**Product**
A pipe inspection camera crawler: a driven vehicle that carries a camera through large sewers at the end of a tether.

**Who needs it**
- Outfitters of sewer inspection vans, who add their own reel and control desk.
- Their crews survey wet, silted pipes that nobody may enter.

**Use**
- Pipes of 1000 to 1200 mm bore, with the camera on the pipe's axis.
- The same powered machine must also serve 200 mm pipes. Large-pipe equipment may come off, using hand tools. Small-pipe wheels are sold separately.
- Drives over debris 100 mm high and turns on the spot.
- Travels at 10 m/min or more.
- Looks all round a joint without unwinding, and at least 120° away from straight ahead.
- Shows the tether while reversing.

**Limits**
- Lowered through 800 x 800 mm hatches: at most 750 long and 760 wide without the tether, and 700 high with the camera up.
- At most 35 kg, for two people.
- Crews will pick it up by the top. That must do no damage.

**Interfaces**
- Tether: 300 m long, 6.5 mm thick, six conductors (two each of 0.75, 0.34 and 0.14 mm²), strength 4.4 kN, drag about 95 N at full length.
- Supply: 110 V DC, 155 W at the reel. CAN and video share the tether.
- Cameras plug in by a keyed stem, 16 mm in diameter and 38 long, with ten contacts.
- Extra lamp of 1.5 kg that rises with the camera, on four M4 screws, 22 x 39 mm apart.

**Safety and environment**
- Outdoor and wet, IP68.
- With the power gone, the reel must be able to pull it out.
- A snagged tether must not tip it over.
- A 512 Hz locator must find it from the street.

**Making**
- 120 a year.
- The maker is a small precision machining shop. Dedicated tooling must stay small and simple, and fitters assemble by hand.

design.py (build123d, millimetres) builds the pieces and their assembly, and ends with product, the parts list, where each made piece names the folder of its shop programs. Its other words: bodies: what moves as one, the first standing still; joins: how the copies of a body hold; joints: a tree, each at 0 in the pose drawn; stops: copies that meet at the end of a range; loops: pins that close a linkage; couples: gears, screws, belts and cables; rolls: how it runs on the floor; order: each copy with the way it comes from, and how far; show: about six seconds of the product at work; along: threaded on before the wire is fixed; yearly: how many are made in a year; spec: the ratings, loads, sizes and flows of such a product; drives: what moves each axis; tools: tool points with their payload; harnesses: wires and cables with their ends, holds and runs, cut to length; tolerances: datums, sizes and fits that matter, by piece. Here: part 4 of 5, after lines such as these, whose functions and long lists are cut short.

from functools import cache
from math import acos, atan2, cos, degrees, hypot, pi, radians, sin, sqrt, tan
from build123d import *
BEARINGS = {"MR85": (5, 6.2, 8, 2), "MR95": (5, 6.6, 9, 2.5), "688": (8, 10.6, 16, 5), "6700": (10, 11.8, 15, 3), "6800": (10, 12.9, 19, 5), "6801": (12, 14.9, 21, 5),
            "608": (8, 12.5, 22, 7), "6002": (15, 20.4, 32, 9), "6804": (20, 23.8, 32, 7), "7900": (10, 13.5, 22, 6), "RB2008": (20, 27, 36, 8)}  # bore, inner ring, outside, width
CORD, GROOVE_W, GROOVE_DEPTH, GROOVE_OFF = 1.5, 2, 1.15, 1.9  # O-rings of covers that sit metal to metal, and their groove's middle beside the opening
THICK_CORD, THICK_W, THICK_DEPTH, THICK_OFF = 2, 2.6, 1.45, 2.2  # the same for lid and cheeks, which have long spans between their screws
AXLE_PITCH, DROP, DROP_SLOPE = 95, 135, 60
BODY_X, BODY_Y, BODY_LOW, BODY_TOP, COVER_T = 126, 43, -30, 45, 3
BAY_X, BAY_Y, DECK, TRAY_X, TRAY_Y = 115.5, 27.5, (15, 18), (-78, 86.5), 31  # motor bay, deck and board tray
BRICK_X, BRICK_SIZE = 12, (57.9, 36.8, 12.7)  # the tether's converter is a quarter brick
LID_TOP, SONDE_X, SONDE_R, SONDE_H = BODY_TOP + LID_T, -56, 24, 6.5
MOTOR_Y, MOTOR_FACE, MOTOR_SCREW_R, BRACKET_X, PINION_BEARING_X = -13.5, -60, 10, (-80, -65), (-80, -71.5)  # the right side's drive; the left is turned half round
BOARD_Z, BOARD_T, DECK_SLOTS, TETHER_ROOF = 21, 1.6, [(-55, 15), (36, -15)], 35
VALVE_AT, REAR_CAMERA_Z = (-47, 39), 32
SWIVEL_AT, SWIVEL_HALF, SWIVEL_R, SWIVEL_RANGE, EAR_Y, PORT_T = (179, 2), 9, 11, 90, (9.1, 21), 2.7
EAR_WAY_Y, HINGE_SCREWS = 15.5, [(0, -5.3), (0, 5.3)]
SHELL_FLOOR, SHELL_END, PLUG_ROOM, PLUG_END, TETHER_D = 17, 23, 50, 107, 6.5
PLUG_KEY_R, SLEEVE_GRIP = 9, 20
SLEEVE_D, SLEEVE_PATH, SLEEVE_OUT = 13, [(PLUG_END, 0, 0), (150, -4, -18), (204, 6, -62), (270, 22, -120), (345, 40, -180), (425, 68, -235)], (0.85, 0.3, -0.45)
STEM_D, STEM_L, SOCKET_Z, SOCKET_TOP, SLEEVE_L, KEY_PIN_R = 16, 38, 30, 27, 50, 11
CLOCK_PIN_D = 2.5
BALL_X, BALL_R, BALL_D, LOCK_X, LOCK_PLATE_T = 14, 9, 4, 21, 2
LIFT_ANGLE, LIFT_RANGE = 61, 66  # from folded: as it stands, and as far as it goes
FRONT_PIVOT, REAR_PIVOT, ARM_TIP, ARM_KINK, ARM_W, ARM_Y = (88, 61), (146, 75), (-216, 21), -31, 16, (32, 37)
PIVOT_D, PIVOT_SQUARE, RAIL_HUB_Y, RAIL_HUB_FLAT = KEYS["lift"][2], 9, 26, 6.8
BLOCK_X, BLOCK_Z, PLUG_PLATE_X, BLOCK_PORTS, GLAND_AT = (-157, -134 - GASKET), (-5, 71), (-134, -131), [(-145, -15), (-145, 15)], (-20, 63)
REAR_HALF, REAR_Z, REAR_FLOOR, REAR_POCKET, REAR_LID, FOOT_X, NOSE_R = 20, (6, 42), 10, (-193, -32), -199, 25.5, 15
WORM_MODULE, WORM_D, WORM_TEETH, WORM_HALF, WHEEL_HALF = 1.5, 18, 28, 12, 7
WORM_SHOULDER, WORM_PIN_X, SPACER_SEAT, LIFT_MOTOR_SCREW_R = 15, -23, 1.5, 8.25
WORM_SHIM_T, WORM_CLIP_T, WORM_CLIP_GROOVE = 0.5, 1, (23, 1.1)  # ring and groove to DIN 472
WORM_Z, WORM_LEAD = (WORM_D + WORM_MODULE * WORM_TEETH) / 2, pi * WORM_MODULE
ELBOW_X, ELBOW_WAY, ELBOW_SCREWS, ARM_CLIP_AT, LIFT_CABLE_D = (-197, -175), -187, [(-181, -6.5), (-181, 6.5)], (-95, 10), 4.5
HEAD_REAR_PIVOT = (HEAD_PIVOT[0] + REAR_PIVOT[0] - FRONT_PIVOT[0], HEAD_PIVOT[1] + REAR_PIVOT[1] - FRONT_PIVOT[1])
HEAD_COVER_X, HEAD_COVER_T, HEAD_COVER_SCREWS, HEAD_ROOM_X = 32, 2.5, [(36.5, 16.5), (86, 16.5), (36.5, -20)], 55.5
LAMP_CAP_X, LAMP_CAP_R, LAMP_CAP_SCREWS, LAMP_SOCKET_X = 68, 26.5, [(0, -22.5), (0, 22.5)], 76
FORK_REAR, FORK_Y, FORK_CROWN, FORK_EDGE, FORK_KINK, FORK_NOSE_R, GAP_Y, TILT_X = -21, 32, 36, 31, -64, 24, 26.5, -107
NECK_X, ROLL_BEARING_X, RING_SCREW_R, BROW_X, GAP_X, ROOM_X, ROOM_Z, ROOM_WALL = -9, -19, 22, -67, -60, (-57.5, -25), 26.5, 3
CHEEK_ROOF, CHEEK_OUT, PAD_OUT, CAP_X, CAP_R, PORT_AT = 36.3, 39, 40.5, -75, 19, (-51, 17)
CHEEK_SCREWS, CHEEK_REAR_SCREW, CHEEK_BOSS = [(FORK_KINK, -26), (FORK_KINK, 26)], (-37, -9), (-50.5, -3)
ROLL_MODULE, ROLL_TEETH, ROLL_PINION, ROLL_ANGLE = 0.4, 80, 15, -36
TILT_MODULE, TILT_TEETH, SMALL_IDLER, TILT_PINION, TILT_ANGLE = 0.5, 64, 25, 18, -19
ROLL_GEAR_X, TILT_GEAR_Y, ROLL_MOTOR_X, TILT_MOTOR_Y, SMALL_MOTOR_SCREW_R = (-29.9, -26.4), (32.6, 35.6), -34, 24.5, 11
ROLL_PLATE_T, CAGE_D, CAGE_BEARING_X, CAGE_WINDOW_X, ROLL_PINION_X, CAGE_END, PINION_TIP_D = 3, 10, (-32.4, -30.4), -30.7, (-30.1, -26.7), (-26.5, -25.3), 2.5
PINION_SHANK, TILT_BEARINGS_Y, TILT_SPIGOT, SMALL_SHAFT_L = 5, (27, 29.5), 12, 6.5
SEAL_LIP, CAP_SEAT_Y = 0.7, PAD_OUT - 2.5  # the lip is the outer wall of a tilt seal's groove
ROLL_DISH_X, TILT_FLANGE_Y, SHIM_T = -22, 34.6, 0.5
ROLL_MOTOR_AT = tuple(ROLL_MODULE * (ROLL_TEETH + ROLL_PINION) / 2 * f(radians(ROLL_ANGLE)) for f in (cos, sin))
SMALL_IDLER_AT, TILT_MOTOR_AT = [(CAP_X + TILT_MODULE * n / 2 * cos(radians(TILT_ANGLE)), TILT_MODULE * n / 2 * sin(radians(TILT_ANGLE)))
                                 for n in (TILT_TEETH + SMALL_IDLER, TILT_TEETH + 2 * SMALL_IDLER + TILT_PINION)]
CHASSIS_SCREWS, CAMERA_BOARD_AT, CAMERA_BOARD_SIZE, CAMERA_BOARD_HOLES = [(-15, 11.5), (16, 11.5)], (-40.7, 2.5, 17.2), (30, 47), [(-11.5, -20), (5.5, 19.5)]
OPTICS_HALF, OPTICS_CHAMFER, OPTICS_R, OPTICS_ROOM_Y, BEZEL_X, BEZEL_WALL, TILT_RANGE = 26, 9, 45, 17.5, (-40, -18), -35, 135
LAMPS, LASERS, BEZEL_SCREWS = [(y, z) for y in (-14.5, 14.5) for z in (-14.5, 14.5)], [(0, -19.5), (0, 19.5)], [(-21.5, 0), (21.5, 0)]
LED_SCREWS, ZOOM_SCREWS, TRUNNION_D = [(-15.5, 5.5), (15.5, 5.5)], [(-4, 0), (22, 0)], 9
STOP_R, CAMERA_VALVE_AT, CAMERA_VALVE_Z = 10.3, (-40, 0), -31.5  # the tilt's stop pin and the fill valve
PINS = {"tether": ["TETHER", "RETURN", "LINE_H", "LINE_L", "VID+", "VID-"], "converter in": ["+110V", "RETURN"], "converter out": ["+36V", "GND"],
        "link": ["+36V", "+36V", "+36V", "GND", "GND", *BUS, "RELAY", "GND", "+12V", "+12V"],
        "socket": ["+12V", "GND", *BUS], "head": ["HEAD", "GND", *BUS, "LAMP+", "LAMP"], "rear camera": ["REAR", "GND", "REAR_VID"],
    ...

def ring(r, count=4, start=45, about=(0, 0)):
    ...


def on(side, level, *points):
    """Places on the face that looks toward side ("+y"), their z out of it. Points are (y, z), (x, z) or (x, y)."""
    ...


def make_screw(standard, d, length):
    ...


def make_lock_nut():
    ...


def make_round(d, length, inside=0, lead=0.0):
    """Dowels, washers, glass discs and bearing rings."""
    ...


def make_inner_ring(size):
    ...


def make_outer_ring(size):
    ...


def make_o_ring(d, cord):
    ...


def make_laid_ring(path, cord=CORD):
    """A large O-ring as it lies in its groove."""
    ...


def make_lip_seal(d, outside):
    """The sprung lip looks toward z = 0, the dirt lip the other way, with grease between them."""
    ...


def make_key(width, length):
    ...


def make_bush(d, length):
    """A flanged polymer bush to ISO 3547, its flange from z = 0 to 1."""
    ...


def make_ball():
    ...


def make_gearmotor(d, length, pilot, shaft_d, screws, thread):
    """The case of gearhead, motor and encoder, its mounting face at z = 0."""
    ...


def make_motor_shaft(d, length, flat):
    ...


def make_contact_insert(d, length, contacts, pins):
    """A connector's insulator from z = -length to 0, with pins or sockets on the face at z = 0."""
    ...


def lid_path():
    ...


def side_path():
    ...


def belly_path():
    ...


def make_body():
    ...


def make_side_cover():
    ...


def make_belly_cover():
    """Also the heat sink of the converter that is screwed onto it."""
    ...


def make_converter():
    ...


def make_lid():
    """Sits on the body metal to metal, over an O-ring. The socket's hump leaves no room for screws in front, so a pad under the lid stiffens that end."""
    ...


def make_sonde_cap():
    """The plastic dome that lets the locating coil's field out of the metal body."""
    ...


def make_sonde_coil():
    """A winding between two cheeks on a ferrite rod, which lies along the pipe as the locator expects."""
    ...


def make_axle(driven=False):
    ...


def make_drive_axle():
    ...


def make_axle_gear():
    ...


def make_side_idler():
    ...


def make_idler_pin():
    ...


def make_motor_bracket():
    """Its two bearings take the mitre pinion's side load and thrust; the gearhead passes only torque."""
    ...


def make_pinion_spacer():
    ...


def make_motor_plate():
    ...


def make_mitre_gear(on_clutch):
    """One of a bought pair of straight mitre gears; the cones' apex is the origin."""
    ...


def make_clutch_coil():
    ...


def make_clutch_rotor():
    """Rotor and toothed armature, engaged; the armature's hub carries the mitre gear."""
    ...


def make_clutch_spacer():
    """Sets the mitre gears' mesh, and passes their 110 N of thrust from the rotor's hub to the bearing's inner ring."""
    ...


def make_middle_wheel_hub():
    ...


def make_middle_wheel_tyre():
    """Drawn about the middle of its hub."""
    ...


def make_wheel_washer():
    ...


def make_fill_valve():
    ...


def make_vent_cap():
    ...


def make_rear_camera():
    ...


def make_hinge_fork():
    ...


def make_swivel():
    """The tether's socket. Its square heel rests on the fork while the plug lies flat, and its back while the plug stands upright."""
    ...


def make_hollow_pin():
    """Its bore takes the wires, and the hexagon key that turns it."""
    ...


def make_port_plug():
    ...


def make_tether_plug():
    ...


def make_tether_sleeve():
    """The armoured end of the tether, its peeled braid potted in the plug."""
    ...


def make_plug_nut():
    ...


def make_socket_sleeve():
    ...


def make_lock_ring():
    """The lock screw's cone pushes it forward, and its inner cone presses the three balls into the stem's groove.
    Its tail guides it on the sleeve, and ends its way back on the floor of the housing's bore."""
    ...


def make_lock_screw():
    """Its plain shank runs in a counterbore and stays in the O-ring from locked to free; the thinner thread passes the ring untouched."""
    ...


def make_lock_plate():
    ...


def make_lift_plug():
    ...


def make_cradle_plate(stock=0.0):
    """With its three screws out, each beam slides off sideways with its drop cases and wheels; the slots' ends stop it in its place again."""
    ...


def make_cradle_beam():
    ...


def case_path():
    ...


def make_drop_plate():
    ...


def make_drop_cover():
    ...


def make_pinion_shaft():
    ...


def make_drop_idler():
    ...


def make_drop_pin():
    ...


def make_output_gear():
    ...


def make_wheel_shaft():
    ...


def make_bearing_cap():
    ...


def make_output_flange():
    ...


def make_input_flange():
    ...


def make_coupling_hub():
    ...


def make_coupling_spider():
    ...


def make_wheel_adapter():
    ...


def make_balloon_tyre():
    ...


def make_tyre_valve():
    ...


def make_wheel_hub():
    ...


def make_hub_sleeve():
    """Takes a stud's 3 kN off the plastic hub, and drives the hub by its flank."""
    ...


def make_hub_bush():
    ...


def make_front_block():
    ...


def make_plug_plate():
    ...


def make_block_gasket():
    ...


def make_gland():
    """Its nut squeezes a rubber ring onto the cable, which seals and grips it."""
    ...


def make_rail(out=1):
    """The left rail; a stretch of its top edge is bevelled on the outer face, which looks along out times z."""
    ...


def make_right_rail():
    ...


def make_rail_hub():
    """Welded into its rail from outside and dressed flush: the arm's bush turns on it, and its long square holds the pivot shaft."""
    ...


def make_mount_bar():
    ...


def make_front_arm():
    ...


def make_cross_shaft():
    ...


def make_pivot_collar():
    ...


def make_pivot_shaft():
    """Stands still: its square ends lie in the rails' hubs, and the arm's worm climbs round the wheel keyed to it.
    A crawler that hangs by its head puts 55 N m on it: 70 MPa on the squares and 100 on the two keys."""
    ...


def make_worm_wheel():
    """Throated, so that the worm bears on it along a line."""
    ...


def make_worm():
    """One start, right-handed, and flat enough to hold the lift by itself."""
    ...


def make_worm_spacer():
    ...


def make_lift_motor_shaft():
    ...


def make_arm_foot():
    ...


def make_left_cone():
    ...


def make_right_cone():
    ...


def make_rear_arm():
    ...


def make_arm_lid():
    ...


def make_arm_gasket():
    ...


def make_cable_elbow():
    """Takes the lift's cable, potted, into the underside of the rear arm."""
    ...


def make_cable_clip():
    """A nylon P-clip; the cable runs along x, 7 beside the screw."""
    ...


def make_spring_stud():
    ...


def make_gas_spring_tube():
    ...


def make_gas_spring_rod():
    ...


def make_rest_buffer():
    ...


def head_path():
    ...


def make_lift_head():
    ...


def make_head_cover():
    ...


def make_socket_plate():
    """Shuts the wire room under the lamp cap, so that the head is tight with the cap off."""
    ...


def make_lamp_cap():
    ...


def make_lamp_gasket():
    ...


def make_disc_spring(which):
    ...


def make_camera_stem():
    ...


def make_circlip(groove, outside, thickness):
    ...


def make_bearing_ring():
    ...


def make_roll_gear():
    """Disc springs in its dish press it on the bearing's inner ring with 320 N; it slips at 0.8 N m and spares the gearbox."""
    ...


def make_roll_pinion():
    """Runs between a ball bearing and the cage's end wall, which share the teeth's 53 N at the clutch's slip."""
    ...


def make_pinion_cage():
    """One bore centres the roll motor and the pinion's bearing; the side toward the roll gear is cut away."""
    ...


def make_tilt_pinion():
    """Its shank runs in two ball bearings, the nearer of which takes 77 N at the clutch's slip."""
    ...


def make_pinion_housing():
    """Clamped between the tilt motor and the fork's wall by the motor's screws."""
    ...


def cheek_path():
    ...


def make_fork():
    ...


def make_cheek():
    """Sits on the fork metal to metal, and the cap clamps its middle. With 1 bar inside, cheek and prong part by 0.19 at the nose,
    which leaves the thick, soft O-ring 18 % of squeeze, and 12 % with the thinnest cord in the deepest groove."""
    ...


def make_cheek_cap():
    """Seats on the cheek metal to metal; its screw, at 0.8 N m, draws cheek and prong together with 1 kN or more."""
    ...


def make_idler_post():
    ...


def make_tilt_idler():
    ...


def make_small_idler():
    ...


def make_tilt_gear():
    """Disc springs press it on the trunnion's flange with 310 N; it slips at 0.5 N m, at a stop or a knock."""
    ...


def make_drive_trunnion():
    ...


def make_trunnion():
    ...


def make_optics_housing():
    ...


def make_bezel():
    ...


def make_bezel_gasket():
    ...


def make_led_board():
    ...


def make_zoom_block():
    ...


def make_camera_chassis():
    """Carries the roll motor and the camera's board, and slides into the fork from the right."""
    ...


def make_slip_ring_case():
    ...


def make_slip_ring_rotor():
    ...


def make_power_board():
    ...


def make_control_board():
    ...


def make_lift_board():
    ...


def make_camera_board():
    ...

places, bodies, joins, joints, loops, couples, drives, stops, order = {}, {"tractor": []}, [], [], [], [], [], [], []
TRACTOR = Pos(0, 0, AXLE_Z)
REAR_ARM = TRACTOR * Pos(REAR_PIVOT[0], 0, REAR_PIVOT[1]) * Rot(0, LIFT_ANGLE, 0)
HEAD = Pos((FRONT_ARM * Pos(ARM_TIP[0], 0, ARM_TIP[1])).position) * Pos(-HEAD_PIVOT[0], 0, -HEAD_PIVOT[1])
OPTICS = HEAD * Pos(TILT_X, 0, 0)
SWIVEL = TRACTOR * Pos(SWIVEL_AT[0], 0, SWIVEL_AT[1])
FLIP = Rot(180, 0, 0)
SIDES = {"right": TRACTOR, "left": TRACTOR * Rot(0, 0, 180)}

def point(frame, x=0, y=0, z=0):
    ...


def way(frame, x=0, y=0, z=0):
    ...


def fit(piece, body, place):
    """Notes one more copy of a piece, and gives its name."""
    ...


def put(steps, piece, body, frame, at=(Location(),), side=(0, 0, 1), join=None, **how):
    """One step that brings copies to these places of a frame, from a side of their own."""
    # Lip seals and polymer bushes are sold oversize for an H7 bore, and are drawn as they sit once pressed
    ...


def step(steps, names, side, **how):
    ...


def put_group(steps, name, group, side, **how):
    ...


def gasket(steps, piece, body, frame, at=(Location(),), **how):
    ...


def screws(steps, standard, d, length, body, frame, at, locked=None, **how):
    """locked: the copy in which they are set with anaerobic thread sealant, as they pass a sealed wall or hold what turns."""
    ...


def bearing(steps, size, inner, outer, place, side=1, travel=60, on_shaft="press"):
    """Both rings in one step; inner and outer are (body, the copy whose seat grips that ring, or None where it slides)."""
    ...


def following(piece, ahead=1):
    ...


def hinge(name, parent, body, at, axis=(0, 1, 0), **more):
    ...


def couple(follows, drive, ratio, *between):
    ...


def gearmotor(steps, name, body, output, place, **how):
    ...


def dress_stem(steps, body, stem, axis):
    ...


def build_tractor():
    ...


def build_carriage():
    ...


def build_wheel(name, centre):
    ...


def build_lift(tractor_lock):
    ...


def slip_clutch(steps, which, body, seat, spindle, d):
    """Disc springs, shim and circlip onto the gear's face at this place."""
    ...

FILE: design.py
def build_roll(camera, fork):
    group, inner, axis = [], [], HEAD * on("+x", 0, ROLL_MOTOR_AT)[0]
    chassis, face = put(group, "Camera chassis", "fork", HEAD), axis * Pos(0, 0, ROLL_MOTOR_X)
    cage = put(group, "Pinion cage", "fork", axis * Rot(0, 0, ROLL_ANGLE), join=(chassis, "press"))
    pinion = put(inner, "Roll pinion", "roll pinion", axis * Rot(0, 0, ROLL_PHASE))
    bearing(inner, "MR85", ("roll pinion", pinion), ("fork", cage), axis * Pos(0, 0, CAGE_BEARING_X[0]), -1, on_shaft="glue")  # retaining compound: a press would close so small a bearing's play
    put_group(group, "roll pinion", inner, [-1, 0, 0])
    motor = gearmotor(group, "Camera gearmotor", "fork", "roll pinion", face, phase=ROLL_PHASE)
    screws(group, "ISO10642", 2, 8, "fork", face, on("+z", ROLL_PLATE_T, *ring(SMALL_MOTOR_SCREW_R, 2)))
    put(group, "Camera board", "fork", HEAD * Pos(CAMERA_BOARD_AT))
    screws(group, "ISO4762", 2, 5, "fork", HEAD * Pos(CAMERA_BOARD_AT), on("+z", BOARD_T, *CAMERA_BOARD_HOLES))
    put_group(camera, "chassis", group, [0, 1, 0], travel=80)
    screws(camera, "ISO10642", 2.5, 6, "fork", HEAD, on("-x", GAP_X, *CHASSIS_SCREWS), fork, travel=90)
    group, axis = [], HEAD * on("+x", 0)[0]
    stem = put(group, "Camera stem", "head", axis)
    put(group, "O-ring 25.5x1.5", "head", axis * Pos(0, 0, -6), side=(0, 0, -1))
    put(group, "Bearing ring", "fork", axis, side=(0, 0, -1))
    put(group, "O-ring 36x1.5", "fork", axis * Pos(0, 0, NECK_X - 0.58), side=(0, 0, -1))
    bearing(group, "RB2008", ("head", stem), ("fork", fork), axis * Pos(0, 0, ROLL_BEARING_X), -1)
    wheel = put(group, "Roll gear", "head", axis, side=(0, 0, -1))
    slip_clutch(group, "roll", "head", axis * on("-z", ROLL_DISH_X)[0], stem, 17)
    rings = [fit("Slip ring case", "head", axis * Pos(0, 0, -29.5)), fit("Slip ring rotor", "fork", axis * Pos(0, 0, -33.5))]
    step(group, rings, [-1, 0, 0])
    joins.append([rings[0], stem, "glue"])
    dress_stem(group, "head", stem, axis)
    put_group(camera, "stem", group, [1, 0, 0])
    screws(camera, "ISO10642", 2.5, 12, "fork", axis, on("+z", -1, *ring(RING_SCREW_R)))
    hinge("camera roll", "head", "fork", point(HEAD, ROLL_BEARING_X + 4), (1, 0, 0))  # endless; the camera board's gravity sensor tells where up is
    hinge("roll pinion", "fork", "roll pinion", point(face), (1, 0, 0))
    couple("roll pinion", "camera roll", ROLL_TEETH / ROLL_PINION, pinion, wheel)
    drives.append({"joint": "camera roll", "by": motor, "rated": 0.5, "peak": 0.8, "speed": 27})


def build_tilt_motor(camera):
    group, axis = [], HEAD * on("-y", 0, TILT_MOTOR_AT)[0]
    housing = put(group, "Pinion housing", "fork", axis)
    for y in TILT_BEARINGS_Y:
        bearing(group, "MR95", ("tilt pinion", following("Tilt pinion")), ("fork", housing), axis * Pos(0, 0, y), on_shaft="glue")
    pinion = put(group, "Tilt pinion", "tilt pinion", axis * Rot(0, 0, TILT_PHASE))
    motor = gearmotor(group, "Camera gearmotor", "fork", "tilt pinion", axis * Pos(0, 0, TILT_MOTOR_Y), phase=TILT_PHASE)
    put_group(camera, "tilt motor", group, [0, 1, 0], travel=90)
    screws(camera, "ISO10642", 2, 12, "fork", axis, on("+z", FORK_Y, *ring(SMALL_MOTOR_SCREW_R, 2)))
    return motor, pinion


def build_tilt(camera, fork, motor, pinion):
    housing = put(camera, "Optics housing", "optics", OPTICS, side=(-1, 0, 0), travel=90)
    for piece, side, turn in (("Trunnion", "+y", 0), ("Drive trunnion", "-y", -90)):
        group, axis = [], OPTICS * on(side, 0)[0]
        put(camera, "O-ring 10x1.5", "fork", axis * Pos(0, 0, GAP_Y + SEAL_LIP + CORD / 2))
        bearing(camera, "6700", ("optics", None), ("fork", fork), axis * Pos(0, 0, FORK_Y - BEARINGS["6700"][3]))
        trunnion = put(group, piece, "optics", axis * Rot(0, 0, turn))
        put(group, "O-ring 7.5x1", "optics", axis * Pos(0, 0, OPTICS_HALF - 1.45), side=(0, 0, -1))
        if turn:
            stop = put(group, "Dowel 3x6", "optics", axis * Pos(STOP_R, 0, TILT_FLANGE_Y - 6.1), join=(trunnion, "press"))
            wheel = put(group, "Tilt gear", "optics", axis)
            slip_clutch(group, "tilt", "optics", axis * Pos(0, 0, TILT_GEAR_Y[1]), trunnion, 8)
        put_group(camera, piece.lower(), group, way(axis, z=1))
        anchor = put(camera, "Idler post", "fork", HEAD, on(side, 0, (CAP_X, 0)), join=(fork, "press"))
        joins.append([anchor, fork, "glue"])  # with retaining compound it is tight, and holds three times the pull of the cap's screw
    for spot, tip in zip(BEZEL_SCREWS, (2.5, 0.5)):  # into the drive trunnion's hole, and onto the other's flat
        screws(camera, "ISO4026", 2.5, 5, "optics", OPTICS, on("-x", tip - 5 - TRUNNION_D / 2, spot), housing, travel=40)
    stops.extend({"joint": "tilt", "at": s * TILT_RANGE, "between": [stop, fork]} for s in (-1, 1))
    post, pin = HEAD * on("-y", 0, (CAP_X, 0))[0], HEAD * on("-y", 0, SMALL_IDLER_AT)[0]
    middle = put(camera, "Tilt idler", "tilt idler", post * Rot(0, 0, 180 / TILT_TEETH))
    put(camera, "Dowel 3x6", "fork", pin * Pos(0, 0, FORK_Y - 2.8), join=(fork, "press"))
    small = put(camera, "Small idler", "small idler", pin * Rot(0, 0, SMALL_PHASE))
    hinge("tilt", "fork", "optics", point(OPTICS), range=[-TILT_RANGE, TILT_RANGE])  # counted by the encoder from a stop
    hinge("tilt idler", "fork", "tilt idler", point(post, z=TILT_GEAR_Y[0]))
    hinge("small idler", "fork", "small idler", point(pin, z=TILT_GEAR_Y[0]))
    hinge("tilt pinion", "fork", "tilt pinion", point(HEAD, TILT_MOTOR_AT[0], -FORK_Y, TILT_MOTOR_AT[1]))
    couple("tilt idler", "tilt", -1, middle, wheel)
    couple("small idler", "tilt idler", -TILT_TEETH / SMALL_IDLER, small, middle)
    couple("tilt pinion", "small idler", -SMALL_IDLER / TILT_PINION, pinion, small)
    drives.append({"joint": "tilt", "by": motor, "rated": 0.3, "peak": 0.5, "speed": 40})


def build_camera(head_lock):
    camera = []
    fork = put(camera, "Fork", "fork", HEAD)
    motor, pinion = build_tilt_motor(camera)
    put(camera, "Fill valve", "fork", HEAD, on("-z", CAMERA_VALVE_Z, CAMERA_VALVE_AT))
    build_roll(camera, fork)
    build_tilt(camera, fork, motor, pinion)
    put(camera, "Zoom camera block", "optics", OPTICS, side=(-1, 0, 0), travel=90)
    screws(camera, "ISO10642", 2, 10, "optics", OPTICS, on("-z", 1 - OPTICS_HALF, *ZOOM_SCREWS), "Optics housing-1")
    gasket(camera, "Bezel gasket", "optics", OPTICS, on("-x", BEZEL_X[1]))
    group = []
    bezel = put(group, "Bezel", "optics", OPTICS)
    put(group, "Window", "optics", OPTICS, on("-x", BEZEL_X[0] + 2.5), join=(bezel, "glue"))
    put(group, "Lamp window", "optics", OPTICS, on("-x", BEZEL_X[0] + 1.7, *LAMPS), join=(bezel, "glue"))
    put(group, "Laser window", "optics", OPTICS, on("-x", BEZEL_X[0] + 1.2, *LASERS), join=(bezel, "glue"))
    put(group, "Laser", "optics", OPTICS, on("+x", BEZEL_X[0] + 2.1, *LASERS), join=(bezel, "glue"))
    put(group, "LED board", "optics", OPTICS, on("+x", BEZEL_WALL))
    screws(group, "ISO4762", 2, 4, "optics", OPTICS, on("+x", BEZEL_WALL + BOARD_T, *LED_SCREWS), travel=30)
    put_group(camera, "bezel", group, [-1, 0, 0])
    screws(camera, "ISO4762", 2.5, 25, "optics", OPTICS, on("-x", BEZEL_X[0] + 2.8, *BEZEL_SCREWS), bezel)
    for frame in (HEAD, HEAD * FLIP):
        group = []
        cheek = put(group, "Cheek", "fork", frame)
        put(group, "Cheek O-ring", "fork", frame, on("-y", FORK_Y + THICK_DEPTH / 2))
        put_group(camera, cheek.lower(), group, way(frame, y=1))
        screws(camera, "ISO4762", 2.5, 8, "fork", frame, on("+y", CHEEK_OUT - 3, *CHEEK_SCREWS))
        screws(camera, "ISO10642", 2.5, 10, "fork", frame, on("+y", CHEEK_OUT, CHEEK_REAR_SCREW), cheek)
        put(camera, "Port plug", "fork", frame * on("+y", CHEEK_OUT, PORT_AT)[0] * Rot(0, 0, 30), join=(cheek, "glue"))
        put(camera, "O-ring 28x1", "fork", frame, on("+y", CAP_SEAT_Y - 0.38, (CAP_X, 0)))
        cap = put(camera, "Cheek cap", "fork", frame, on("+y", 0, (CAP_X, 0)))
        screws(camera, "ISO10642", 3, 10, "fork", frame, on("+y", PAD_OUT, (CAP_X, 0)), cap)
    put_group(order, "camera", camera, [-1, 0, 0], aside=head_lock)
    put(order, "Lock screw", "head", HEAD * Pos(LOCK_X, 0, 0))


def build_tether_plug(axis):
    group = []
    plug = put(group, "Tether plug", "swivel", axis)
    put(group, "Tether sockets", "swivel", axis * Pos(0, 0, SHELL_FLOOR + 1.15) * FLIP, join=(plug, "glue"))
    put(group, "Dowel 2x6", "swivel", axis * Pos(0, PLUG_KEY_R, SHELL_END - 3.5), side=(0, 0, -1), join=(plug, "press"))
    put(group, "O-ring 17.5x1.5", "swivel", axis * Pos(0, 0, SHELL_END + 4.5))
    put_group(order, "tether plug", group, [1, 0, 0])
    put(order, "Plug nut", "swivel", axis, travel=120)
    put(order, "Tether sleeve", "swivel", SWIVEL, side=(1, 0, 0), join=(plug, "glue"))


def meshed(phase, toward, teeth, others):
    """How a gear of others teeth stands turned that meshes, in the direction toward, with one of teeth turned by phase."""
    return toward + 180 + (180 + (toward - phase) * teeth) / others


WORM_PHASE = -90 + (LIFT_ANGLE * WORM_TEETH) % 360
ROLL_PHASE = meshed(0, ROLL_ANGLE, ROLL_TEETH, ROLL_PINION)
SMALL_PHASE = meshed(180 / TILT_TEETH, TILT_ANGLE, TILT_TEETH, SMALL_IDLER)
TILT_PHASE = meshed(SMALL_PHASE, TILT_ANGLE, SMALL_IDLER, TILT_PINION)
tractor_lock, tether_axis = build_tractor()
wheel_centres = build_carriage()
build_camera(build_lift(tractor_lock))
rolling = [build_wheel(*wheel) for wheel in wheel_centres]
build_tether_plug(tether_axis)


# ---------------------------------------------------------------- wiring
# Rails    110 V, 1.4 A  from the reel, isolated and constant, through the tether and a 2 A fuse; the stop buttons on reel and pendant cut it.
#                        300 m of tether have 14 ohms: 90 V arrive at full load, and a short draws 7.9 A
#          36 V, 3.2 A   the converter on the belly cover, good for 4.2 A and proof against shorts: both drives and both 12 V rails
#          12 V, 2.4 A   power board, fused with 3.5 A: lift 1 A, video relay and line driver; behind fuses of their own,
#                        rear camera 0.13 A (0.5), camera 0.75 A (1) and lamp socket 0.4 A (0.75)
#          12 V, 0.7 A   control board: both clutches and the sonde; without it the clutches open and the crawler can be towed
#          30 V, 80 mA   camera board: the LEDs.  3.3 V is made on each CAN node
# The bridges themselves limit the motors' current: 1.27 A a drive (4.6 N m at the 5 N m clutch), 1 A the lift, 0.13 A roll and tilt
# A snagged tether lifts the front wheels at 165 N, less than the drives pull, and at 32 degrees the crawler would go over. So at 15 degrees of pitch
#          the control board's gravity sensor puts both bridges to sleep by a line of its own; the clutches then open and the crawler settles
# CAN runs at 50 kbit/s on the tether's 0.34 mm2 pair, 31 ohms in 300 m, between the reel's terminator and the power board's:
#          the weakest dominant bit, 1.5 V, arrives as 1.19 V against 0.9. Both ends are isolated and take their common level from the pair
# Six of the ten contacts of each stem and socket are wired
# Drive motors and their Hall sensors: control board U2, U3, by "Right motor" and "Left motor"
# Clutches, sonde: control board Q1, Q2, by their own leads.  Gravity and pressure sensors sit on that board
# Lift motor and encoder: lift board U2, by "Lift motor"; the board is fed by "Front socket" and "Lift cable"
# Roll and tilt motors and encoders: camera board U2, by their leads; the board is fed by "Head", "Stem" and "Slip ring"
# Body and camera are filled to 1 bar over the air through their valves, and each has a 4 bar sensor on its board
# LEDs, lasers, zoom block: camera board U3, Q1 and J4, by "Optics" through the right trunnion
COLOURS = ["red", "black", "yellow", "green", "white", "blue", "orange", "grey", "violet", "brown", "black", "pink", "pink"]
AHEAD, BACK, DOWN, RIGHT, LEFT = (-1, 0, 0), (1, 0, 0), (0, 0, -1), (0, 1, 0), (0, -1, 0)


def socket(board, ref, **more):
    return {"board": f"{board} board-1", "ref": ref, **more}


def wire_end(copy, by, frame, at, out):
    return {"on": copy, "by": by, "at": point(frame, *at), "along" if by == "strip" else "out": way(frame, *out)}


def solder_cups(copy, frame, x, z, out):
    return {**wire_end(copy, "solder", frame, (x, 0, z), out), "pins": {str(k): point(frame, x, *at) for k, at in enumerate(ring(2, 6, 0, (0, z)), 1)}}


def hold(frame, at, along, by="glue", **more):
    return {"by": by, "at": point(frame, *at), "along": way(frame, *along), **more}


def via(frame, *spots):
    return [point(frame, *at) for at in spots]


def wires(plug, size, amps, a="a", b="b"):
    """Pin to pin; amps for the first pins, the others carry signals."""
    return [[net, f"{a}.{k + 1}", f"{b}.{k + 1}", f"{size} {COLOURS[k]}", (*amps, *[0.02] * 13)[k]] for k, net in enumerate(PINS[plug])]


def sleeved(run):
    """Against chafing in a hollow pivot."""
    return {"via": run, "cover": "sleeve"}


def harness(name, after, a, b, run, plug, size, amps, cover=list, **holds):
    return {"name": name, "after": after, "ends": {"a": a, "b": b}, "holds": holds, "runs": [cover(["a", *run, "b"])], "wires": wires(plug, size, amps)}


REACH, ALIKE = {"keyed": "each lead reaches only its own socket"}, {"keyed": "both sockets are wired alike"}
TETHER_CORES = (0.75, 0.75, 0.34, 0.34, 0.14, 0.14)  # mm2: supply, CAN and video
PIVOT_X, PIVOT_Z = HEAD_REAR_PIVOT
BRICK_END = BRICK_X + BRICK_SIZE[0] / 2 - 0.4
harnesses = [
    {"name": "Tether",
     "ends": {"plug": {**wire_end("Tether pins-1", "M23 6", SWIVEL, SLEEVE_PATH[-1], SLEEVE_OUT), "drawn": "Tether sleeve-1"},
              "reel": {"by": "open", "body": "swivel", "at": [895, 301, 4], "out": [-0.67, -0.74, 0]}},
     "runs": [["plug", 400, [670, 98, 8], [726, 131, 4], [810, 207, 4], "reel"]],
     "cables": [{"kind": "6x0.34 orange aramid-reinforced PUR cable, twisted pairs", "d": TETHER_D, "from": "plug", "to": "reel",
                 "cores": [[net, str(k + 1), str(k + 1), f"{COLOURS[k]} {TETHER_CORES[k]} mm2", 1.4 if k < 2 else 0.02] for k, net in enumerate(PINS["tether"])]}]},
    harness("Tether inlet", "Tether pins-1", solder_cups("Tether pins-1", SWIVEL, SHELL_FLOOR - 8, 0, AHEAD), socket("Power", "J1", fitted_in_place=True, after="Control board-1"),
            [160, *via(SWIVEL, (1, 1, 0), (0, 8, 0), (-1.5, 14.5, 0), (-10, EAR_WAY_Y, 0)), *via(TRACTOR, (125, EAR_WAY_Y, SWIVEL_AT[1]), (112, 16, 5), (104, 19, 24), (88, 21, 31), (80, 24, 40))],
            "tether", "AWG26 flex", (1.4, 1.4), sleeved),
    harness("Converter in", "@belly", wire_end("Converter-1", "lead", TRACTOR, (BRICK_END, -6, BODY_LOW + 8), BACK), socket("Power", "J4"),
            [125, *via(TRACTOR, (50, -7, -10), (38, -7, DECK[0]), (38, -7, 24), (37, 20, 27), (42, 25, 41))], "converter in", "AWG22 PTFE", (1.4, 1.4)),
    harness("Converter out", "@belly", wire_end("Converter-1", "lead", TRACTOR, (BRICK_END, -14, BODY_LOW + 8), BACK), socket("Power", "J5"),
            [96, *via(TRACTOR, (52, -21, -10), (38, -23, DECK[0]), (39, -24, 34), (47, -24, 42))], "converter out", "AWG20 PTFE", (3.2, 3.2)),
    harness("Link", "Control board-1", socket("Power", "J2"), socket("Control", "J1"), [30], "link", "AWG24 PTFE", (0.8, 0.8, 0.8, 1.5, 1.5, *[0.02] * 5, 1.5, 1.1, 1.1)),
    harness("Rear camera", "Control board-1", wire_end("Rear camera-1", "lead", TRACTOR, (BODY_X - 21, 0, REAR_CAMERA_Z), AHEAD), socket("Power", "J3"),
            [32], "rear camera", "AWG26 PTFE", (0.13, 0.13)),
    harness("Front socket", "Control board-1", solder_cups("Socket contacts-1", TRACTOR, STEM_L + 10.3 - BODY_X, SOCKET_Z, BACK), socket("Control", "J6"),
            [44], "socket", "AWG24 PTFE", (2.2, 2.2)),
    harness("Sonde", "Control board-1", wire_end("Sonde coil-1", "lead", TRACTOR, (SONDE_X + 13, 0, LID_TOP - 2.5), DOWN), socket("Control", "J7"),
            [100, *via(TRACTOR, (-35, 12, 36), (-10, -8, 36))], "sonde", "AWG28 PTFE", (0.15, 0.15)),
    *[harness(f"{side.title()} motor", "Control board-1", wire_end(f"Drive gearmotor-{n}", "lead", SIDES[side], (MOTOR_FACE + 90, MOTOR_Y, 0), BACK), socket("Control", ref, **REACH),
              [88, *via(TRACTOR, (x, 0.8 * y, DECK[0]), (x, y, 32))], f"{side} motor", "AWG26 PTFE", (1, 1, 1))
      for n, side, ref, (x, y) in zip((1, 2), SIDES, ("J2", "J3"), DECK_SLOTS[::-1])],
    *[harness(f"{side.title()} clutch", "Control board-1", wire_end(f"Clutch coil-{n}", "lead", SIDES[side], (12 - AXLE_PITCH, 19, 5), BACK), socket("Control", ref, **ALIKE),
              [115, *via(TRACTOR, (x, 1.5 * y, DECK[0]), (x, 1.5 * y, 28))], "clutch", "AWG26 PTFE", (0.25, 0.25))
      for n, side, ref, (x, y) in zip((1, 2), SIDES, ("J4", "J5"), DECK_SLOTS)],
    {"name": "Lift cable", "after": "Stem contacts-1",
     "ends": {"a": solder_cups("Stem contacts-1", TRACTOR, STEM_L - 10 - BODY_X, SOCKET_Z, AHEAD), "b": socket("Lift", "J1", fitted_in_place=True, after="@lift plug"),
              "front": wire_end("Cable gland-1", "strip", TRACTOR, (PLUG_PLATE_X[0] - 2, *GLAND_AT), BACK),
              "rear": {**wire_end("Cable elbow-1", "strip", REAR_ARM, (ELBOW_WAY + 6, 0, 0.5), AHEAD), "after": "@lift plug"}},
     "holds": {"rail": hold(places["Cable clip"][1], (0, 7, 3.4), BACK, "Cable clip-2", after="@lift plug"),
               "arm": hold(places["Cable clip"][0], (0, 7, 3.4), BACK, "Cable clip-1", after="@lift plug"),
               "gland": hold(TRACTOR, (PLUG_PLATE_X[1] + 9.5, *GLAND_AT), BACK, "Cable gland-1", after="Cable gland-1")},
     "runs": [["a", 90, *via(TRACTOR, (-138, -1, 31), (-145, -12, 46)), "front"], ["front", 14.5, "gland", 160, "rail", 186, *via(TRACTOR, (100, -22, 78)), "arm", 88, "rear"],
              ["rear", 60, *via(REAR_ARM, (ELBOW_WAY, 0, 8), (ELBOW_WAY + 4, -5, 30)), "b"]],
     "wires": wires("socket", "AWG24 PTFE", (2.2, 2.2), b="front") + wires("socket", "AWG24 PTFE", (2.2, 2.2), a="rear"),
     "cables": [{"kind": "6x0.25 grey PUR robot cable", "d": LIFT_CABLE_D, "from": "front", "to": "rear",
                 "cores": [[net, str(k + 1), str(k + 1), COLOURS[k], 2.2 if k < 2 else 0.02] for k, net in enumerate(PINS["socket"])]}]},
    harness("Lift motor", "Lift board-1", wire_end("Lift gearmotor-1", "lead", REAR_ARM, (REAR_POCKET[1] - 72, 0, WORM_Z + 6), AHEAD), socket("Lift", "J3"),
            [36], "lift motor", "AWG26 PTFE", (1, 1)),
    {"name": "Head", "after": "Socket contacts-2",
     "ends": {"a": socket("Lift", "J2", fitted_in_place=True, after="Hollow pin-3"), "b": solder_cups("Socket contacts-2", HEAD, STEM_L + 10.3, 0, BACK),
              "lamp": {**wire_end("Lamp socket-1", "lead", HEAD, (LAMP_SOCKET_X - 6, 0, SOCKET_TOP - 5.5), AHEAD), "after": "Lamp socket-1"}},
     "holds": {"potting": hold(HEAD, (HEAD_ROOM_X, -21, PIVOT_Z), RIGHT, on="Lift head-1", after="Hollow pin-3")},
     "runs": [sleeved(["a", 112, *via(REAR_ARM, (-176, 6, 29), (-195, 0, ARM_TIP[1]), (-213, -1, ARM_TIP[1])),
               *via(HEAD, (PIVOT_X, -12, PIVOT_Z), (PIVOT_X - 2, -25.5, PIVOT_Z), (HEAD_ROOM_X + 4, -26, PIVOT_Z)), "potting"]),
              ["potting", 28, "b"], ["potting", 55, *via(HEAD, (57, -7, 8), (59, -2, 20)), "lamp"]],
     "wires": wires("head", "AWG28 flex", (0.75, 0.75))[:6] + [[net, f"a.{k + 7}", f"lamp.{k + 1}", f"AWG28 flex {COLOURS[k + 6]}", 0.4] for k, net in enumerate(PINS["head"][6:])]},
    harness("Stem", "Slip ring case-1", solder_cups("Stem contacts-2", HEAD, STEM_L - 10, 0, AHEAD), wire_end("Slip ring case-1", "lead", HEAD, (-10, 0, 0), BACK),
            [84], "socket", "AWG28 PTFE", (0.75, 0.75)),
    harness("Slip ring", "@stem", wire_end("Slip ring rotor-1", "lead", HEAD, (-33.5, 0, 0), AHEAD), socket("Camera", "J1"),
            [62, *via(HEAD, (-39, 1, 3), (-44, 14, 5.5), (-47, 27, 6.5), (-47.5, 29.5, 12))], "socket", "AWG28 PTFE", (0.75, 0.75)),
    harness("Roll motor", "Camera board-1", wire_end("Camera gearmotor-2", "lead", HEAD, (ROLL_MOTOR_X - 19.5, ROLL_MOTOR_AT[0] - 12.5, ROLL_MOTOR_AT[1]), LEFT), socket("Camera", "J2"),
            [28], "roll motor", "AWG30 PTFE", (0.13, 0.13)),
    harness("Tilt motor", "Camera gearmotor-1", wire_end("Camera gearmotor-1", "lead", HEAD, (TILT_MOTOR_AT[0], 21.5 - TILT_MOTOR_Y, TILT_MOTOR_AT[1] - 5), RIGHT), socket("Camera", "J3"),
            [56, *via(HEAD, (-41, 0.5, -19), (-47, -0.3, -11), (-47, -2, 5))], "tilt motor", "AWG30 PTFE", (0.13, 0.13)),
    harness("Optics", "Zoom camera block-1", socket("Camera", "J4", fitted_in_place=True), socket("LED", "J1"),
            [40, *via(HEAD, (-50, 33.5, 13)), "cheek", 110, *via(HEAD, (-95, 34.3, 3)), *via(OPTICS, (0.5, 31, 0), (0, 21, 0), (6, 15.3, -1), (11, 15.3, -7), (0, 15.3, -11), (-17, 15.3, -9))],
            "optics", "AWG30 flex", (0.25, 0.25, 0.02, 0.02, 0.02, 0.08, 0.08), cheek=hold(HEAD, (CAP_X, 33.5, 6), AHEAD, on="Fork-1")),
    harness("Zoom block", "Zoom camera block-1", wire_end("Zoom camera block-1", "lead", OPTICS, (-10, -9, 13), AHEAD), socket("LED", "J2"),
            [70, *via(OPTICS, (-13, -14, 9), (4, -15.3, 3), (-10, -15.3, -8))], "zoom", "AWG30 flex", (0.21, 0.21)),
    *[harness(f"Laser {n}", "LED board-1", wire_end(f"Laser-{n}", "lead", OPTICS, (BEZEL_X[0] + 14.1, *at), BACK), socket("LED", ref, **ALIKE), [15], "laser", "AWG30 flex", ())
      for n, ref, at in zip((1, 2), ("J4", "J3"), LASERS)],
]

if __name__ == "__main__":
    assembly = Compound(children=[
        *[place * make_body() for place in places["Body"]],  # Body
        *[place * make_side_cover() for place in places["Side cover"]],  # Side cover
        *[place * make_belly_cover() for place in places["Belly cover"]],  # Belly cover
        *[place * make_lid() for place in places["Lid"]],  # Lid
        *[place * make_sonde_cap() for place in places["Sonde cap"]],  # Sonde cap
        *[place * make_axle() for place in places["Axle"]],  # Axle
        *[place * make_drive_axle() for place in places["Drive axle"]],  # Drive axle
        *[place * make_axle_gear() for place in places["Axle gear"]],  # Axle gear
        *[place * make_side_idler() for place in places["Side idler"]],  # Side idler
        *[place * make_idler_pin() for place in places["Idler pin"]],  # Idler pin
        *[place * make_motor_bracket() for place in places["Motor bracket"]],  # Motor bracket
        *[place * make_pinion_spacer() for place in places["Pinion spacer"]],  # Pinion spacer
        *[place * make_clutch_spacer() for place in places["Clutch spacer"]],  # Clutch spacer
        *[place * make_motor_plate() for place in places["Motor plate"]],  # Motor plate
        *[place * make_middle_wheel_hub() for place in places["Middle wheel hub"]],  # Middle wheel hub
        *[place * make_middle_wheel_tyre() for place in places["Middle wheel tyre"]],  # Middle wheel tyre
        *[place * make_wheel_washer() for place in places["Wheel washer"]],  # Wheel washer
        *[place * make_swivel() for place in places["Swivel"]],  # Swivel
        *[place * make_hollow_pin() for place in places["Hollow pin"]],  # Hollow pin
        *[place * make_port_plug() for place in places["Port plug"]],  # Port plug
        *[place * make_hinge_fork() for place in places["Hinge fork"]],  # Hinge fork
        *[place * make_tether_plug() for place in places["Tether plug"]],  # Tether plug
        *[place * make_plug_nut() for place in places["Plug nut"]],  # Plug nut
        *[place * make_socket_sleeve() for place in places["Socket sleeve"]],  # Socket sleeve
        *[place * make_lock_ring() for place in places["Lock ring"]],  # Lock ring
        *[place * make_lock_screw() for place in places["Lock screw"]],  # Lock screw
        *[place * make_lock_plate() for place in places["Lock plate"]],  # Lock plate
        *[place * make_lift_plug() for place in places["Lift plug"]],  # Lift plug
        *[place * make_cradle_plate() for place in places["Cradle plate"]],  # Cradle plate
        *[place * make_cradle_beam() for place in places["Cradle beam"]],  # Cradle beam
        *[place * make_drop_plate() for place in places["Drop plate"]],  # Drop plate
        *[place * make_drop_cover() for place in places["Drop cover"]],  # Drop cover
        *[place * make_pinion_shaft() for place in places["Pinion shaft"]],  # Pinion shaft
        *[place * make_drop_idler() for place in places["Drop idler"]],  # Drop idler
        *[place * make_drop_pin() for place in places["Drop pin"]],  # Drop pin
        *[place * make_output_gear() for place in places["Output gear"]],  # Output gear
        *[place * make_wheel_shaft() for place in places["Wheel shaft"]],  # Wheel shaft
        *[place * make_bearing_cap() for place in places["Bearing cap"]],  # Bearing cap
        *[place * make_output_flange() for place in places["Output flange"]],  # Output flange
        *[place * make_input_flange() for place in places["Input flange"]],  # Input flange
        *[place * make_wheel_adapter() for place in places["Wheel adapter"]],  # Wheel adapter
        *[place * make_hub_sleeve() for place in places["Hub sleeve"]],  # Hub sleeve
        *[place * make_front_block() for place in places["Front block"]],  # Front block
        *[place * make_plug_plate() for place in places["Plug plate"]],  # Plug plate
        *[place * make_rail() for place in places["Rail"]],  # Rail
        *[place * make_right_rail() for place in places["Right rail"]],  # Right rail
        *[place * make_rail_hub() for place in places["Rail hub"]],  # Rail hub
        *[place * make_mount_bar() for place in places["Mount bar"]],  # Mount bar
        *[place * make_front_arm() for place in places["Front arm"]],  # Front arm
        *[place * make_cross_shaft() for place in places["Cross shaft"]],  # Cross shaft
        *[place * make_pivot_collar() for place in places["Pivot collar"]],  # Pivot collar
        *[place * make_pivot_shaft() for place in places["Pivot shaft"]],  # Pivot shaft
        *[place * make_worm() for place in places["Worm"]],  # Worm
        *[place * make_worm_spacer() for place in places["Worm spacer"]],  # Worm spacer
        *[place * make_arm_foot() for place in places["Arm foot"]],  # Arm foot
        *[place * make_left_cone() for place in places["Left pivot cone"]],  # Left pivot cone
        *[place * make_right_cone() for place in places["Right pivot cone"]],  # Right pivot cone
        *[place * make_rear_arm() for place in places["Rear arm"]],  # Rear arm
        *[place * make_arm_lid() for place in places["Arm lid"]],  # Arm lid
        *[place * make_cable_elbow() for place in places["Cable elbow"]],  # Cable elbow
        *[place * make_spring_stud() for place in places["Spring stud"]],  # Spring stud
        *[place * make_lift_head() for place in places["Lift head"]],  # Lift head
        *[place * make_head_cover() for place in places["Head cover"]],  # Head cover
        *[place * make_socket_plate() for place in places["Socket plate"]],  # Socket plate
        *[place * make_lamp_cap() for place in places["Lamp cap"]],  # Lamp cap
        *[place * make_camera_stem() for place in places["Camera stem"]],  # Camera stem
        *[place * make_bearing_ring() for place in places["Bearing ring"]],  # Bearing ring
        *[place * make_roll_gear() for place in places["Roll gear"]],  # Roll gear
        *[place * make_roll_pinion() for place in places["Roll pinion"]],  # Roll pinion
        *[place * make_tilt_pinion() for place in places["Tilt pinion"]],  # Tilt pinion
        *[place * make_pinion_cage() for place in places["Pinion cage"]],  # Pinion cage
        *[place * make_pinion_housing() for place in places["Pinion housing"]],  # Pinion housing
        *[place * make_fork() for place in places["Fork"]],  # Fork
        *[place * make_cheek() for place in places["Cheek"]],  # Cheek
        *[place * make_cheek_cap() for place in places["Cheek cap"]],  # Cheek cap
        *[place * make_idler_post() for place in places["Idler post"]],  # Idler post
        *[place * make_tilt_idler() for place in places["Tilt idler"]],  # Tilt idler
        *[place * make_small_idler() for place in places["Small idler"]],  # Small idler
        *[place * make_tilt_gear() for place in places["Tilt gear"]],  # Tilt gear
        *[place * make_drive_trunnion() for place in places["Drive trunnion"]],  # Drive trunnion
        *[place * make_trunnion() for place in places["Trunnion"]],  # Trunnion
        *[place * make_optics_housing() for place in places["Optics housing"]],  # Optics housing
        *[place * make_bezel() for place in places["Bezel"]],  # Bezel
        *[place * make_camera_chassis() for place in places["Camera chassis"]],  # Camera chassis
        *[place * make_block_gasket() for place in places["Block gasket"]],  # Block gasket
        *[place * make_arm_gasket() for place in places["Arm gasket"]],  # Arm gasket
        *[place * make_lamp_gasket() for place in places["Lamp gasket"]],  # Lamp gasket
        *[place * make_bezel_gasket() for place in places["Bezel gasket"]],  # Bezel gasket
        *[place * make_power_board() for place in places["Power board"]],  # Power board
        *[place * make_control_board() for place in places["Control board"]],  # Control board
        *[place * make_lift_board() for place in places["Lift board"]],  # Lift board
        *[place * make_camera_board() for place in places["Camera board"]],  # Camera board
        *[place * make_led_board() for place in places["LED board"]],  # LED board
        *[place * make_balloon_tyre() for place in places["Balloon tyre"]],  # Balloon tyre
        *[place * make_wheel_hub() for place in places["Wheel hub"]],  # Wheel hub
        *[place * make_hub_bush() for place in places["Hub bush"]],  # Hub bush
        *[place * make_tyre_valve() for place in places["Tyre valve"]],  # Tyre valve
        *[place * make_gearmotor(26, 90, 11.98, 6, ring(MOTOR_SCREW_R), 3) for place in places["Drive gearmotor"]],  # Drive gearmotor
        *[place * make_motor_shaft(6, 18, 13) for place in places["Drive gearmotor shaft"]],  # Drive gearmotor shaft
        *[place * make_gearmotor(22, 72, 9.98, 6, ring(LIFT_MOTOR_SCREW_R), 2) for place in places["Lift gearmotor"]],  # Lift gearmotor
        *[place * make_lift_motor_shaft() for place in places["Lift gearmotor shaft"]],  # Lift gearmotor shaft
        *[place * make_gearmotor(26, 21.5, 7.98, 3, ring(SMALL_MOTOR_SCREW_R, 2), 2) for place in places["Camera gearmotor"]],  # Camera gearmotor

        *[place * make_motor_shaft(3, SMALL_SHAFT_L, 5) for place in places["Camera gearmotor shaft"]],  # Camera gearmotor shaft
        *[place * make_clutch_coil() for place in places["Clutch coil"]],  # Clutch coil
        *[place * make_clutch_rotor() for place in places["Clutch rotor"]],  # Clutch rotor
        *[place * make_mitre_gear(True) for place in places["Clutch mitre gear"]],  # Clutch mitre gear
        *[place * make_mitre_gear(False) for place in places["Motor mitre gear"]],  # Motor mitre gear
        *[place * make_worm_wheel() for place in places["Worm wheel"]],  # Worm wheel
        *[place * make_coupling_hub() for place in places["Coupling hub"]],  # Coupling hub
        *[place * make_coupling_spider() for place in places["Coupling spider"]],  # Coupling spider
        *[place * make_gas_spring_tube() for place in places["Gas spring tube"]],  # Gas spring tube
        *[place * make_gas_spring_rod() for place in places["Gas spring rod"]],  # Gas spring rod
        *[place * make_lip_seal(12, 22) for place in places["Lip seal 12"]],  # Lip seal 12
        *[place * make_lip_seal(20, 28) for place in places["Lip seal 20"]],  # Lip seal 20
        *[place * make_laid_ring(side_path()) for place in places["Side O-ring"]],  # Side O-ring
        *[place * make_laid_ring(belly_path()) for place in places["Belly O-ring"]],  # Belly O-ring
        *[place * make_laid_ring(lid_path(), THICK_CORD) for place in places["Lid O-ring"]],  # Lid O-ring
        *[place * make_laid_ring(case_path()) for place in places["Drop O-ring"]],  # Drop O-ring
        *[place * make_laid_ring(head_path()) for place in places["Head O-ring"]],  # Head O-ring
        *[place * make_laid_ring(cheek_path(), THICK_CORD) for place in places["Cheek O-ring"]],  # Cheek O-ring
        *[place * make_bush(8, 7) for place in places["Pivot bush"]],  # Pivot bush
        *[place * make_bush(8, 4) for place in places["Short bush"]],  # Short bush
        *[place * make_bush(PIVOT_D, 12) for place in places["Main bush"]],  # Main bush
        *[place * make_contact_insert(12.95, 10, 10, True) for place in places["Socket contacts"]],  # Socket contacts
        *[place * make_contact_insert(10.95, 10, 10, False) for place in places["Stem contacts"]],  # Stem contacts
        *[place * make_contact_insert(12.95, 8, 6, True) for place in places["Tether pins"]],  # Tether pins
        *[place * make_contact_insert(12.95, 12, 6, False) for place in places["Tether sockets"]],  # Tether sockets
        *[place * make_contact_insert(12, 9, 4, False) for place in places["Lamp socket"]],  # Lamp socket
        *[place * make_slip_ring_case() for place in places["Slip ring case"]],  # Slip ring case
        *[place * make_slip_ring_rotor() for place in places["Slip ring rotor"]],  # Slip ring rotor
        *[place * make_zoom_block() for place in places["Zoom camera block"]],  # Zoom camera block
        *[place * make_round(27.9, 2) for place in places["Window"]],  # Window
        *[place * make_round(11.4, 1.5) for place in places["Lamp window"]],  # Lamp window
        *[place * make_round(6.9, 1) for place in places["Laser window"]],  # Laser window
        *[place * make_round(6, 12) for place in places["Laser"]],  # Laser
        *[place * make_rear_camera() for place in places["Rear camera"]],  # Rear camera
        *[place * make_sonde_coil() for place in places["Sonde coil"]],  # Sonde coil
        *[place * make_converter() for place in places["Converter"]],  # Converter
        *[place * make_fill_valve() for place in places["Fill valve"]],  # Fill valve
        *[place * make_vent_cap() for place in places["Vent cap"]],  # Vent cap
        *[place * make_gland() for place in places["Cable gland"]],  # Cable gland
        *[place * make_cable_clip() for place in places["Cable clip"]],  # Cable clip
        *[place * make_ball() for place in places["Lock ball"]],  # Lock ball
        *[place * make_lock_nut() for place in places["Lock nut M5"]],  # Lock nut M5
        *[place * make_round(16, 1.6, 8.4) for place in places["Washer M8"]],  # Washer M8
        *[place * make_round(15, 1.2, 5.3) for place in places["Large washer M5"]],  # Large washer M5
        *[place * make_circlip(16.2, 20.4, 1) for place in places["Circlip 17"]],  # Circlip 17
        *[place * make_circlip(7.5, 10.6, 0.8) for place in places["Circlip 8"]],  # Circlip 8
        *[place * make_disc_spring("roll") for place in places["Disc spring 17"]],  # Disc spring 17
        *[place * make_disc_spring("tilt") for place in places["Disc spring 8"]],  # Disc spring 8
        *[place * make_tether_sleeve() for place in places["Tether sleeve"]],  # Tether sleeve
        *[place * make_circlip(11.5, 15.5, 1) for place in places["Circlip 12"]],  # Circlip 12
        *[place * make_bush(8, 3) for place in places["Axle bush"]],  # Axle bush
        *[place * make_round(21.9, WORM_SHIM_T, 16) for place in places["Shim ring"]],  # Shim ring
        *[place * make_circlip(18, WORM_CLIP_GROOVE[0], WORM_CLIP_T) for place in places["Circlip 22"]],  # Circlip 22
        *[place * make_round(24, SHIM_T, 17) for place in places["Shim ring 17"]],  # Shim ring 17
        *[place * make_round(14, SHIM_T, 8) for place in places["Shim ring 8"]],  # Shim ring 8
        *[place * make_rest_buffer() for place in places["Rest buffer"]],  # Rest buffer
        *[place * make_round(9, 0.8, 4.3) for place in places["Washer M4"]],  # Washer M4
        *[place * make_round(12, 1.6, 6.4) for place in places["Washer M6"]],  # Washer M6
        *[place * make_inner_ring("6002") for place in places["Bearing 6002 inner ring"]],  # Bearing 6002 inner ring
        *[place * make_outer_ring("6002") for place in places["Bearing 6002 outer ring"]],  # Bearing 6002 outer ring
        *[place * make_inner_ring("608") for place in places["Bearing 608 inner ring"]],  # Bearing 608 inner ring
        *[place * make_outer_ring("608") for place in places["Bearing 608 outer ring"]],  # Bearing 608 outer ring
        *[place * make_inner_ring("6700") for place in places["Bearing 6700 inner ring"]],  # Bearing 6700 inner ring
        *[place * make_outer_ring("6700") for place in places["Bearing 6700 outer ring"]],  # Bearing 6700 outer ring
        *[place * make_inner_ring("6800") for place in places["Bearing 6800 inner ring"]],  # Bearing 6800 inner ring
        *[place * make_outer_ring("6800") for place in places["Bearing 6800 outer ring"]],  # Bearing 6800 outer ring
        *[place * make_inner_ring("6801") for place in places["Bearing 6801 inner ring"]],  # Bearing 6801 inner ring
        *[place * make_outer_ring("6801") for place in places["Bearing 6801 outer ring"]],  # Bearing 6801 outer ring
        *[place * make_inner_ring("6804") for place in places["Bearing 6804 inner ring"]],  # Bearing 6804 inner ring
        *[place * make_outer_ring("6804") for place in places["Bearing 6804 outer ring"]],  # Bearing 6804 outer ring
        *[place * make_inner_ring("688") for place in places["Bearing 688 inner ring"]],  # Bearing 688 inner ring
        *[place * make_outer_ring("688") for place in places["Bearing 688 outer ring"]],  # Bearing 688 outer ring
        *[place * make_inner_ring("7900") for place in places["Bearing 7900 inner ring"]],  # Bearing 7900 inner ring
        *[place * make_outer_ring("7900") for place in places["Bearing 7900 outer ring"]],  # Bearing 7900 outer ring
        *[place * make_inner_ring("MR85") for place in places["Bearing MR85 inner ring"]],  # Bearing MR85 inner ring
        *[place * make_outer_ring("MR85") for place in places["Bearing MR85 outer ring"]],  # Bearing MR85 outer ring
        *[place * make_inner_ring("MR95") for place in places["Bearing MR95 inner ring"]],  # Bearing MR95 inner ring
        *[place * make_outer_ring("MR95") for place in places["Bearing MR95 outer ring"]],  # Bearing MR95 outer ring
        *[place * make_inner_ring("RB2008") for place in places["Bearing RB2008 inner ring"]],  # Bearing RB2008 inner ring
        *[place * make_outer_ring("RB2008") for place in places["Bearing RB2008 outer ring"]],  # Bearing RB2008 outer ring
        *[place * make_screw("ISO7380", 3, 5) for place in places["Button screw M3x5"]],  # Button screw M3x5
        *[place * make_screw("ISO7380", 3, 6) for place in places["Button screw M3x6"]],  # Button screw M3x6
        *[place * make_screw("ISO7380", 4, 16) for place in places["Button screw M4x16"]],  # Button screw M4x16
        *[place * make_screw("ISO7380", 5, 10) for place in places["Button screw M5x10"]],  # Button screw M5x10
        *[place * make_screw("ISO7380", 6, 10) for place in places["Button screw M6x10"]],  # Button screw M6x10
        *[place * make_screw("ISO4762", 2.5, 25) for place in places["Cap screw M2.5x25"]],  # Cap screw M2.5x25
        *[place * make_screw("ISO4762", 2.5, 5) for place in places["Cap screw M2.5x5"]],  # Cap screw M2.5x5
        *[place * make_screw("ISO4762", 2.5, 6) for place in places["Cap screw M2.5x6"]],  # Cap screw M2.5x6
        *[place * make_screw("ISO4762", 2.5, 8) for place in places["Cap screw M2.5x8"]],  # Cap screw M2.5x8
        *[place * make_screw("ISO4762", 2, 4) for place in places["Cap screw M2x4"]],  # Cap screw M2x4
        *[place * make_screw("ISO4762", 2, 5) for place in places["Cap screw M2x5"]],  # Cap screw M2x5
        *[place * make_screw("ISO4762", 3, 16) for place in places["Cap screw M3x16"]],  # Cap screw M3x16
        *[place * make_screw("ISO4762", 3, 20) for place in places["Cap screw M3x20"]],  # Cap screw M3x20
        *[place * make_screw("ISO4762", 3, 35) for place in places["Cap screw M3x35"]],  # Cap screw M3x35
        *[place * make_screw("ISO4762", 4, 12) for place in places["Cap screw M4x12"]],  # Cap screw M4x12
        *[place * make_screw("ISO4762", 4, 16) for place in places["Cap screw M4x16"]],  # Cap screw M4x16
        *[place * make_screw("ISO4762", 5, 20) for place in places["Cap screw M5x20"]],  # Cap screw M5x20
        *[place * make_screw("ISO4762", 6, 16) for place in places["Cap screw M6x16"]],  # Cap screw M6x16
        *[place * make_screw("ISO4762", 6, 20) for place in places["Cap screw M6x20"]],  # Cap screw M6x20
        *[place * make_screw("ISO10642", 2.5, 10) for place in places["Countersunk screw M2.5x10"]],  # Countersunk screw M2.5x10
        *[place * make_screw("ISO10642", 2.5, 12) for place in places["Countersunk screw M2.5x12"]],  # Countersunk screw M2.5x12
        *[place * make_screw("ISO10642", 2.5, 6) for place in places["Countersunk screw M2.5x6"]],  # Countersunk screw M2.5x6
        *[place * make_screw("ISO10642", 2.5, 8) for place in places["Countersunk screw M2.5x8"]],  # Countersunk screw M2.5x8
        *[place * make_screw("ISO10642", 2, 10) for place in places["Countersunk screw M2x10"]],  # Countersunk screw M2x10
        *[place * make_screw("ISO10642", 2, 12) for place in places["Countersunk screw M2x12"]],  # Countersunk screw M2x12
        *[place * make_screw("ISO10642", 2, 6) for place in places["Countersunk screw M2x6"]],  # Countersunk screw M2x6
        *[place * make_screw("ISO10642", 2, 8) for place in places["Countersunk screw M2x8"]],  # Countersunk screw M2x8
        *[place * make_screw("ISO10642", 3, 10) for place in places["Countersunk screw M3x10"]],  # Countersunk screw M3x10
        *[place * make_screw("ISO10642", 3, 12) for place in places["Countersunk screw M3x12"]],  # Countersunk screw M3x12
        *[place * make_screw("ISO10642", 3, 8) for place in places["Countersunk screw M3x8"]],  # Countersunk screw M3x8
        *[place * make_screw("ISO10642", 5, 12) for place in places["Countersunk screw M5x12"]],  # Countersunk screw M5x12
        *[place * make_screw("ISO10642", 5, 20) for place in places["Countersunk screw M5x20"]],  # Countersunk screw M5x20
        *[place * make_round(2.5, 10, 0, 0.3) for place in places["Dowel 2.5x10"]],  # Dowel 2.5x10
        *[place * make_round(CLOCK_PIN_D, 12, 0, 0.3) for place in places["Dowel 2.5x12"]],  # Dowel 2.5x12
        *[place * make_round(2, 6, 0, 0.3) for place in places["Dowel 2x6"]],  # Dowel 2x6
        *[place * make_round(3, 6, 0, 0.3) for place in places["Dowel 3x6"]],  # Dowel 3x6
        *[place * make_round(3, 8, 0, 0.3) for place in places["Dowel 3x8"]],  # Dowel 3x8
        *[place * make_round(4, 12, 0, 0.3) for place in places["Dowel 4x12"]],  # Dowel 4x12
        *[place * make_round(4, 16, 0, 0.3) for place in places["Dowel 4x16"]],  # Dowel 4x16
        *[place * make_round(5, 12, 0, 0.3) for place in places["Dowel 5x12"]],  # Dowel 5x12
        *[place * make_round(5, 24, 0, 0.3) for place in places["Dowel 5x24"]],  # Dowel 5x24
        *[place * make_screw("ISO4017", 8, 20) for place in places["Hexagon bolt M8x20"]],  # Hexagon bolt M8x20
        *[place * make_screw("ROD", 5, 170) for place in places["Hub stud M5x170"]],  # Hub stud M5x170
        *[place * make_key(3, 12) for place in places["Key 3x3x12"]],  # Key 3x3x12
        *[place * make_key(5, 22) for place in places["Key 5x5x22"]],  # Key 5x5x22
        *[place * make_key(4, 8) for place in places["Key 4x4x8"]],  # Key 4x4x8
        *[place * make_key(5, 20) for place in places["Key 5x5x20"]],  # Key 5x5x20
        *[place * make_key(6, 14) for place in places["Key 6x6x14"]],  # Key 6x6x14
        *[place * make_o_ring(10, 1.5) for place in places["O-ring 10x1.5"]],  # O-ring 10x1.5
        *[place * make_o_ring(13.5, 1.5) for place in places["O-ring 13.5x1.5"]],  # O-ring 13.5x1.5
        *[place * make_o_ring(13, 1.5) for place in places["O-ring 13x1.5"]],  # O-ring 13x1.5
        *[place * make_o_ring(15, 1.5) for place in places["O-ring 15x1.5"]],  # O-ring 15x1.5
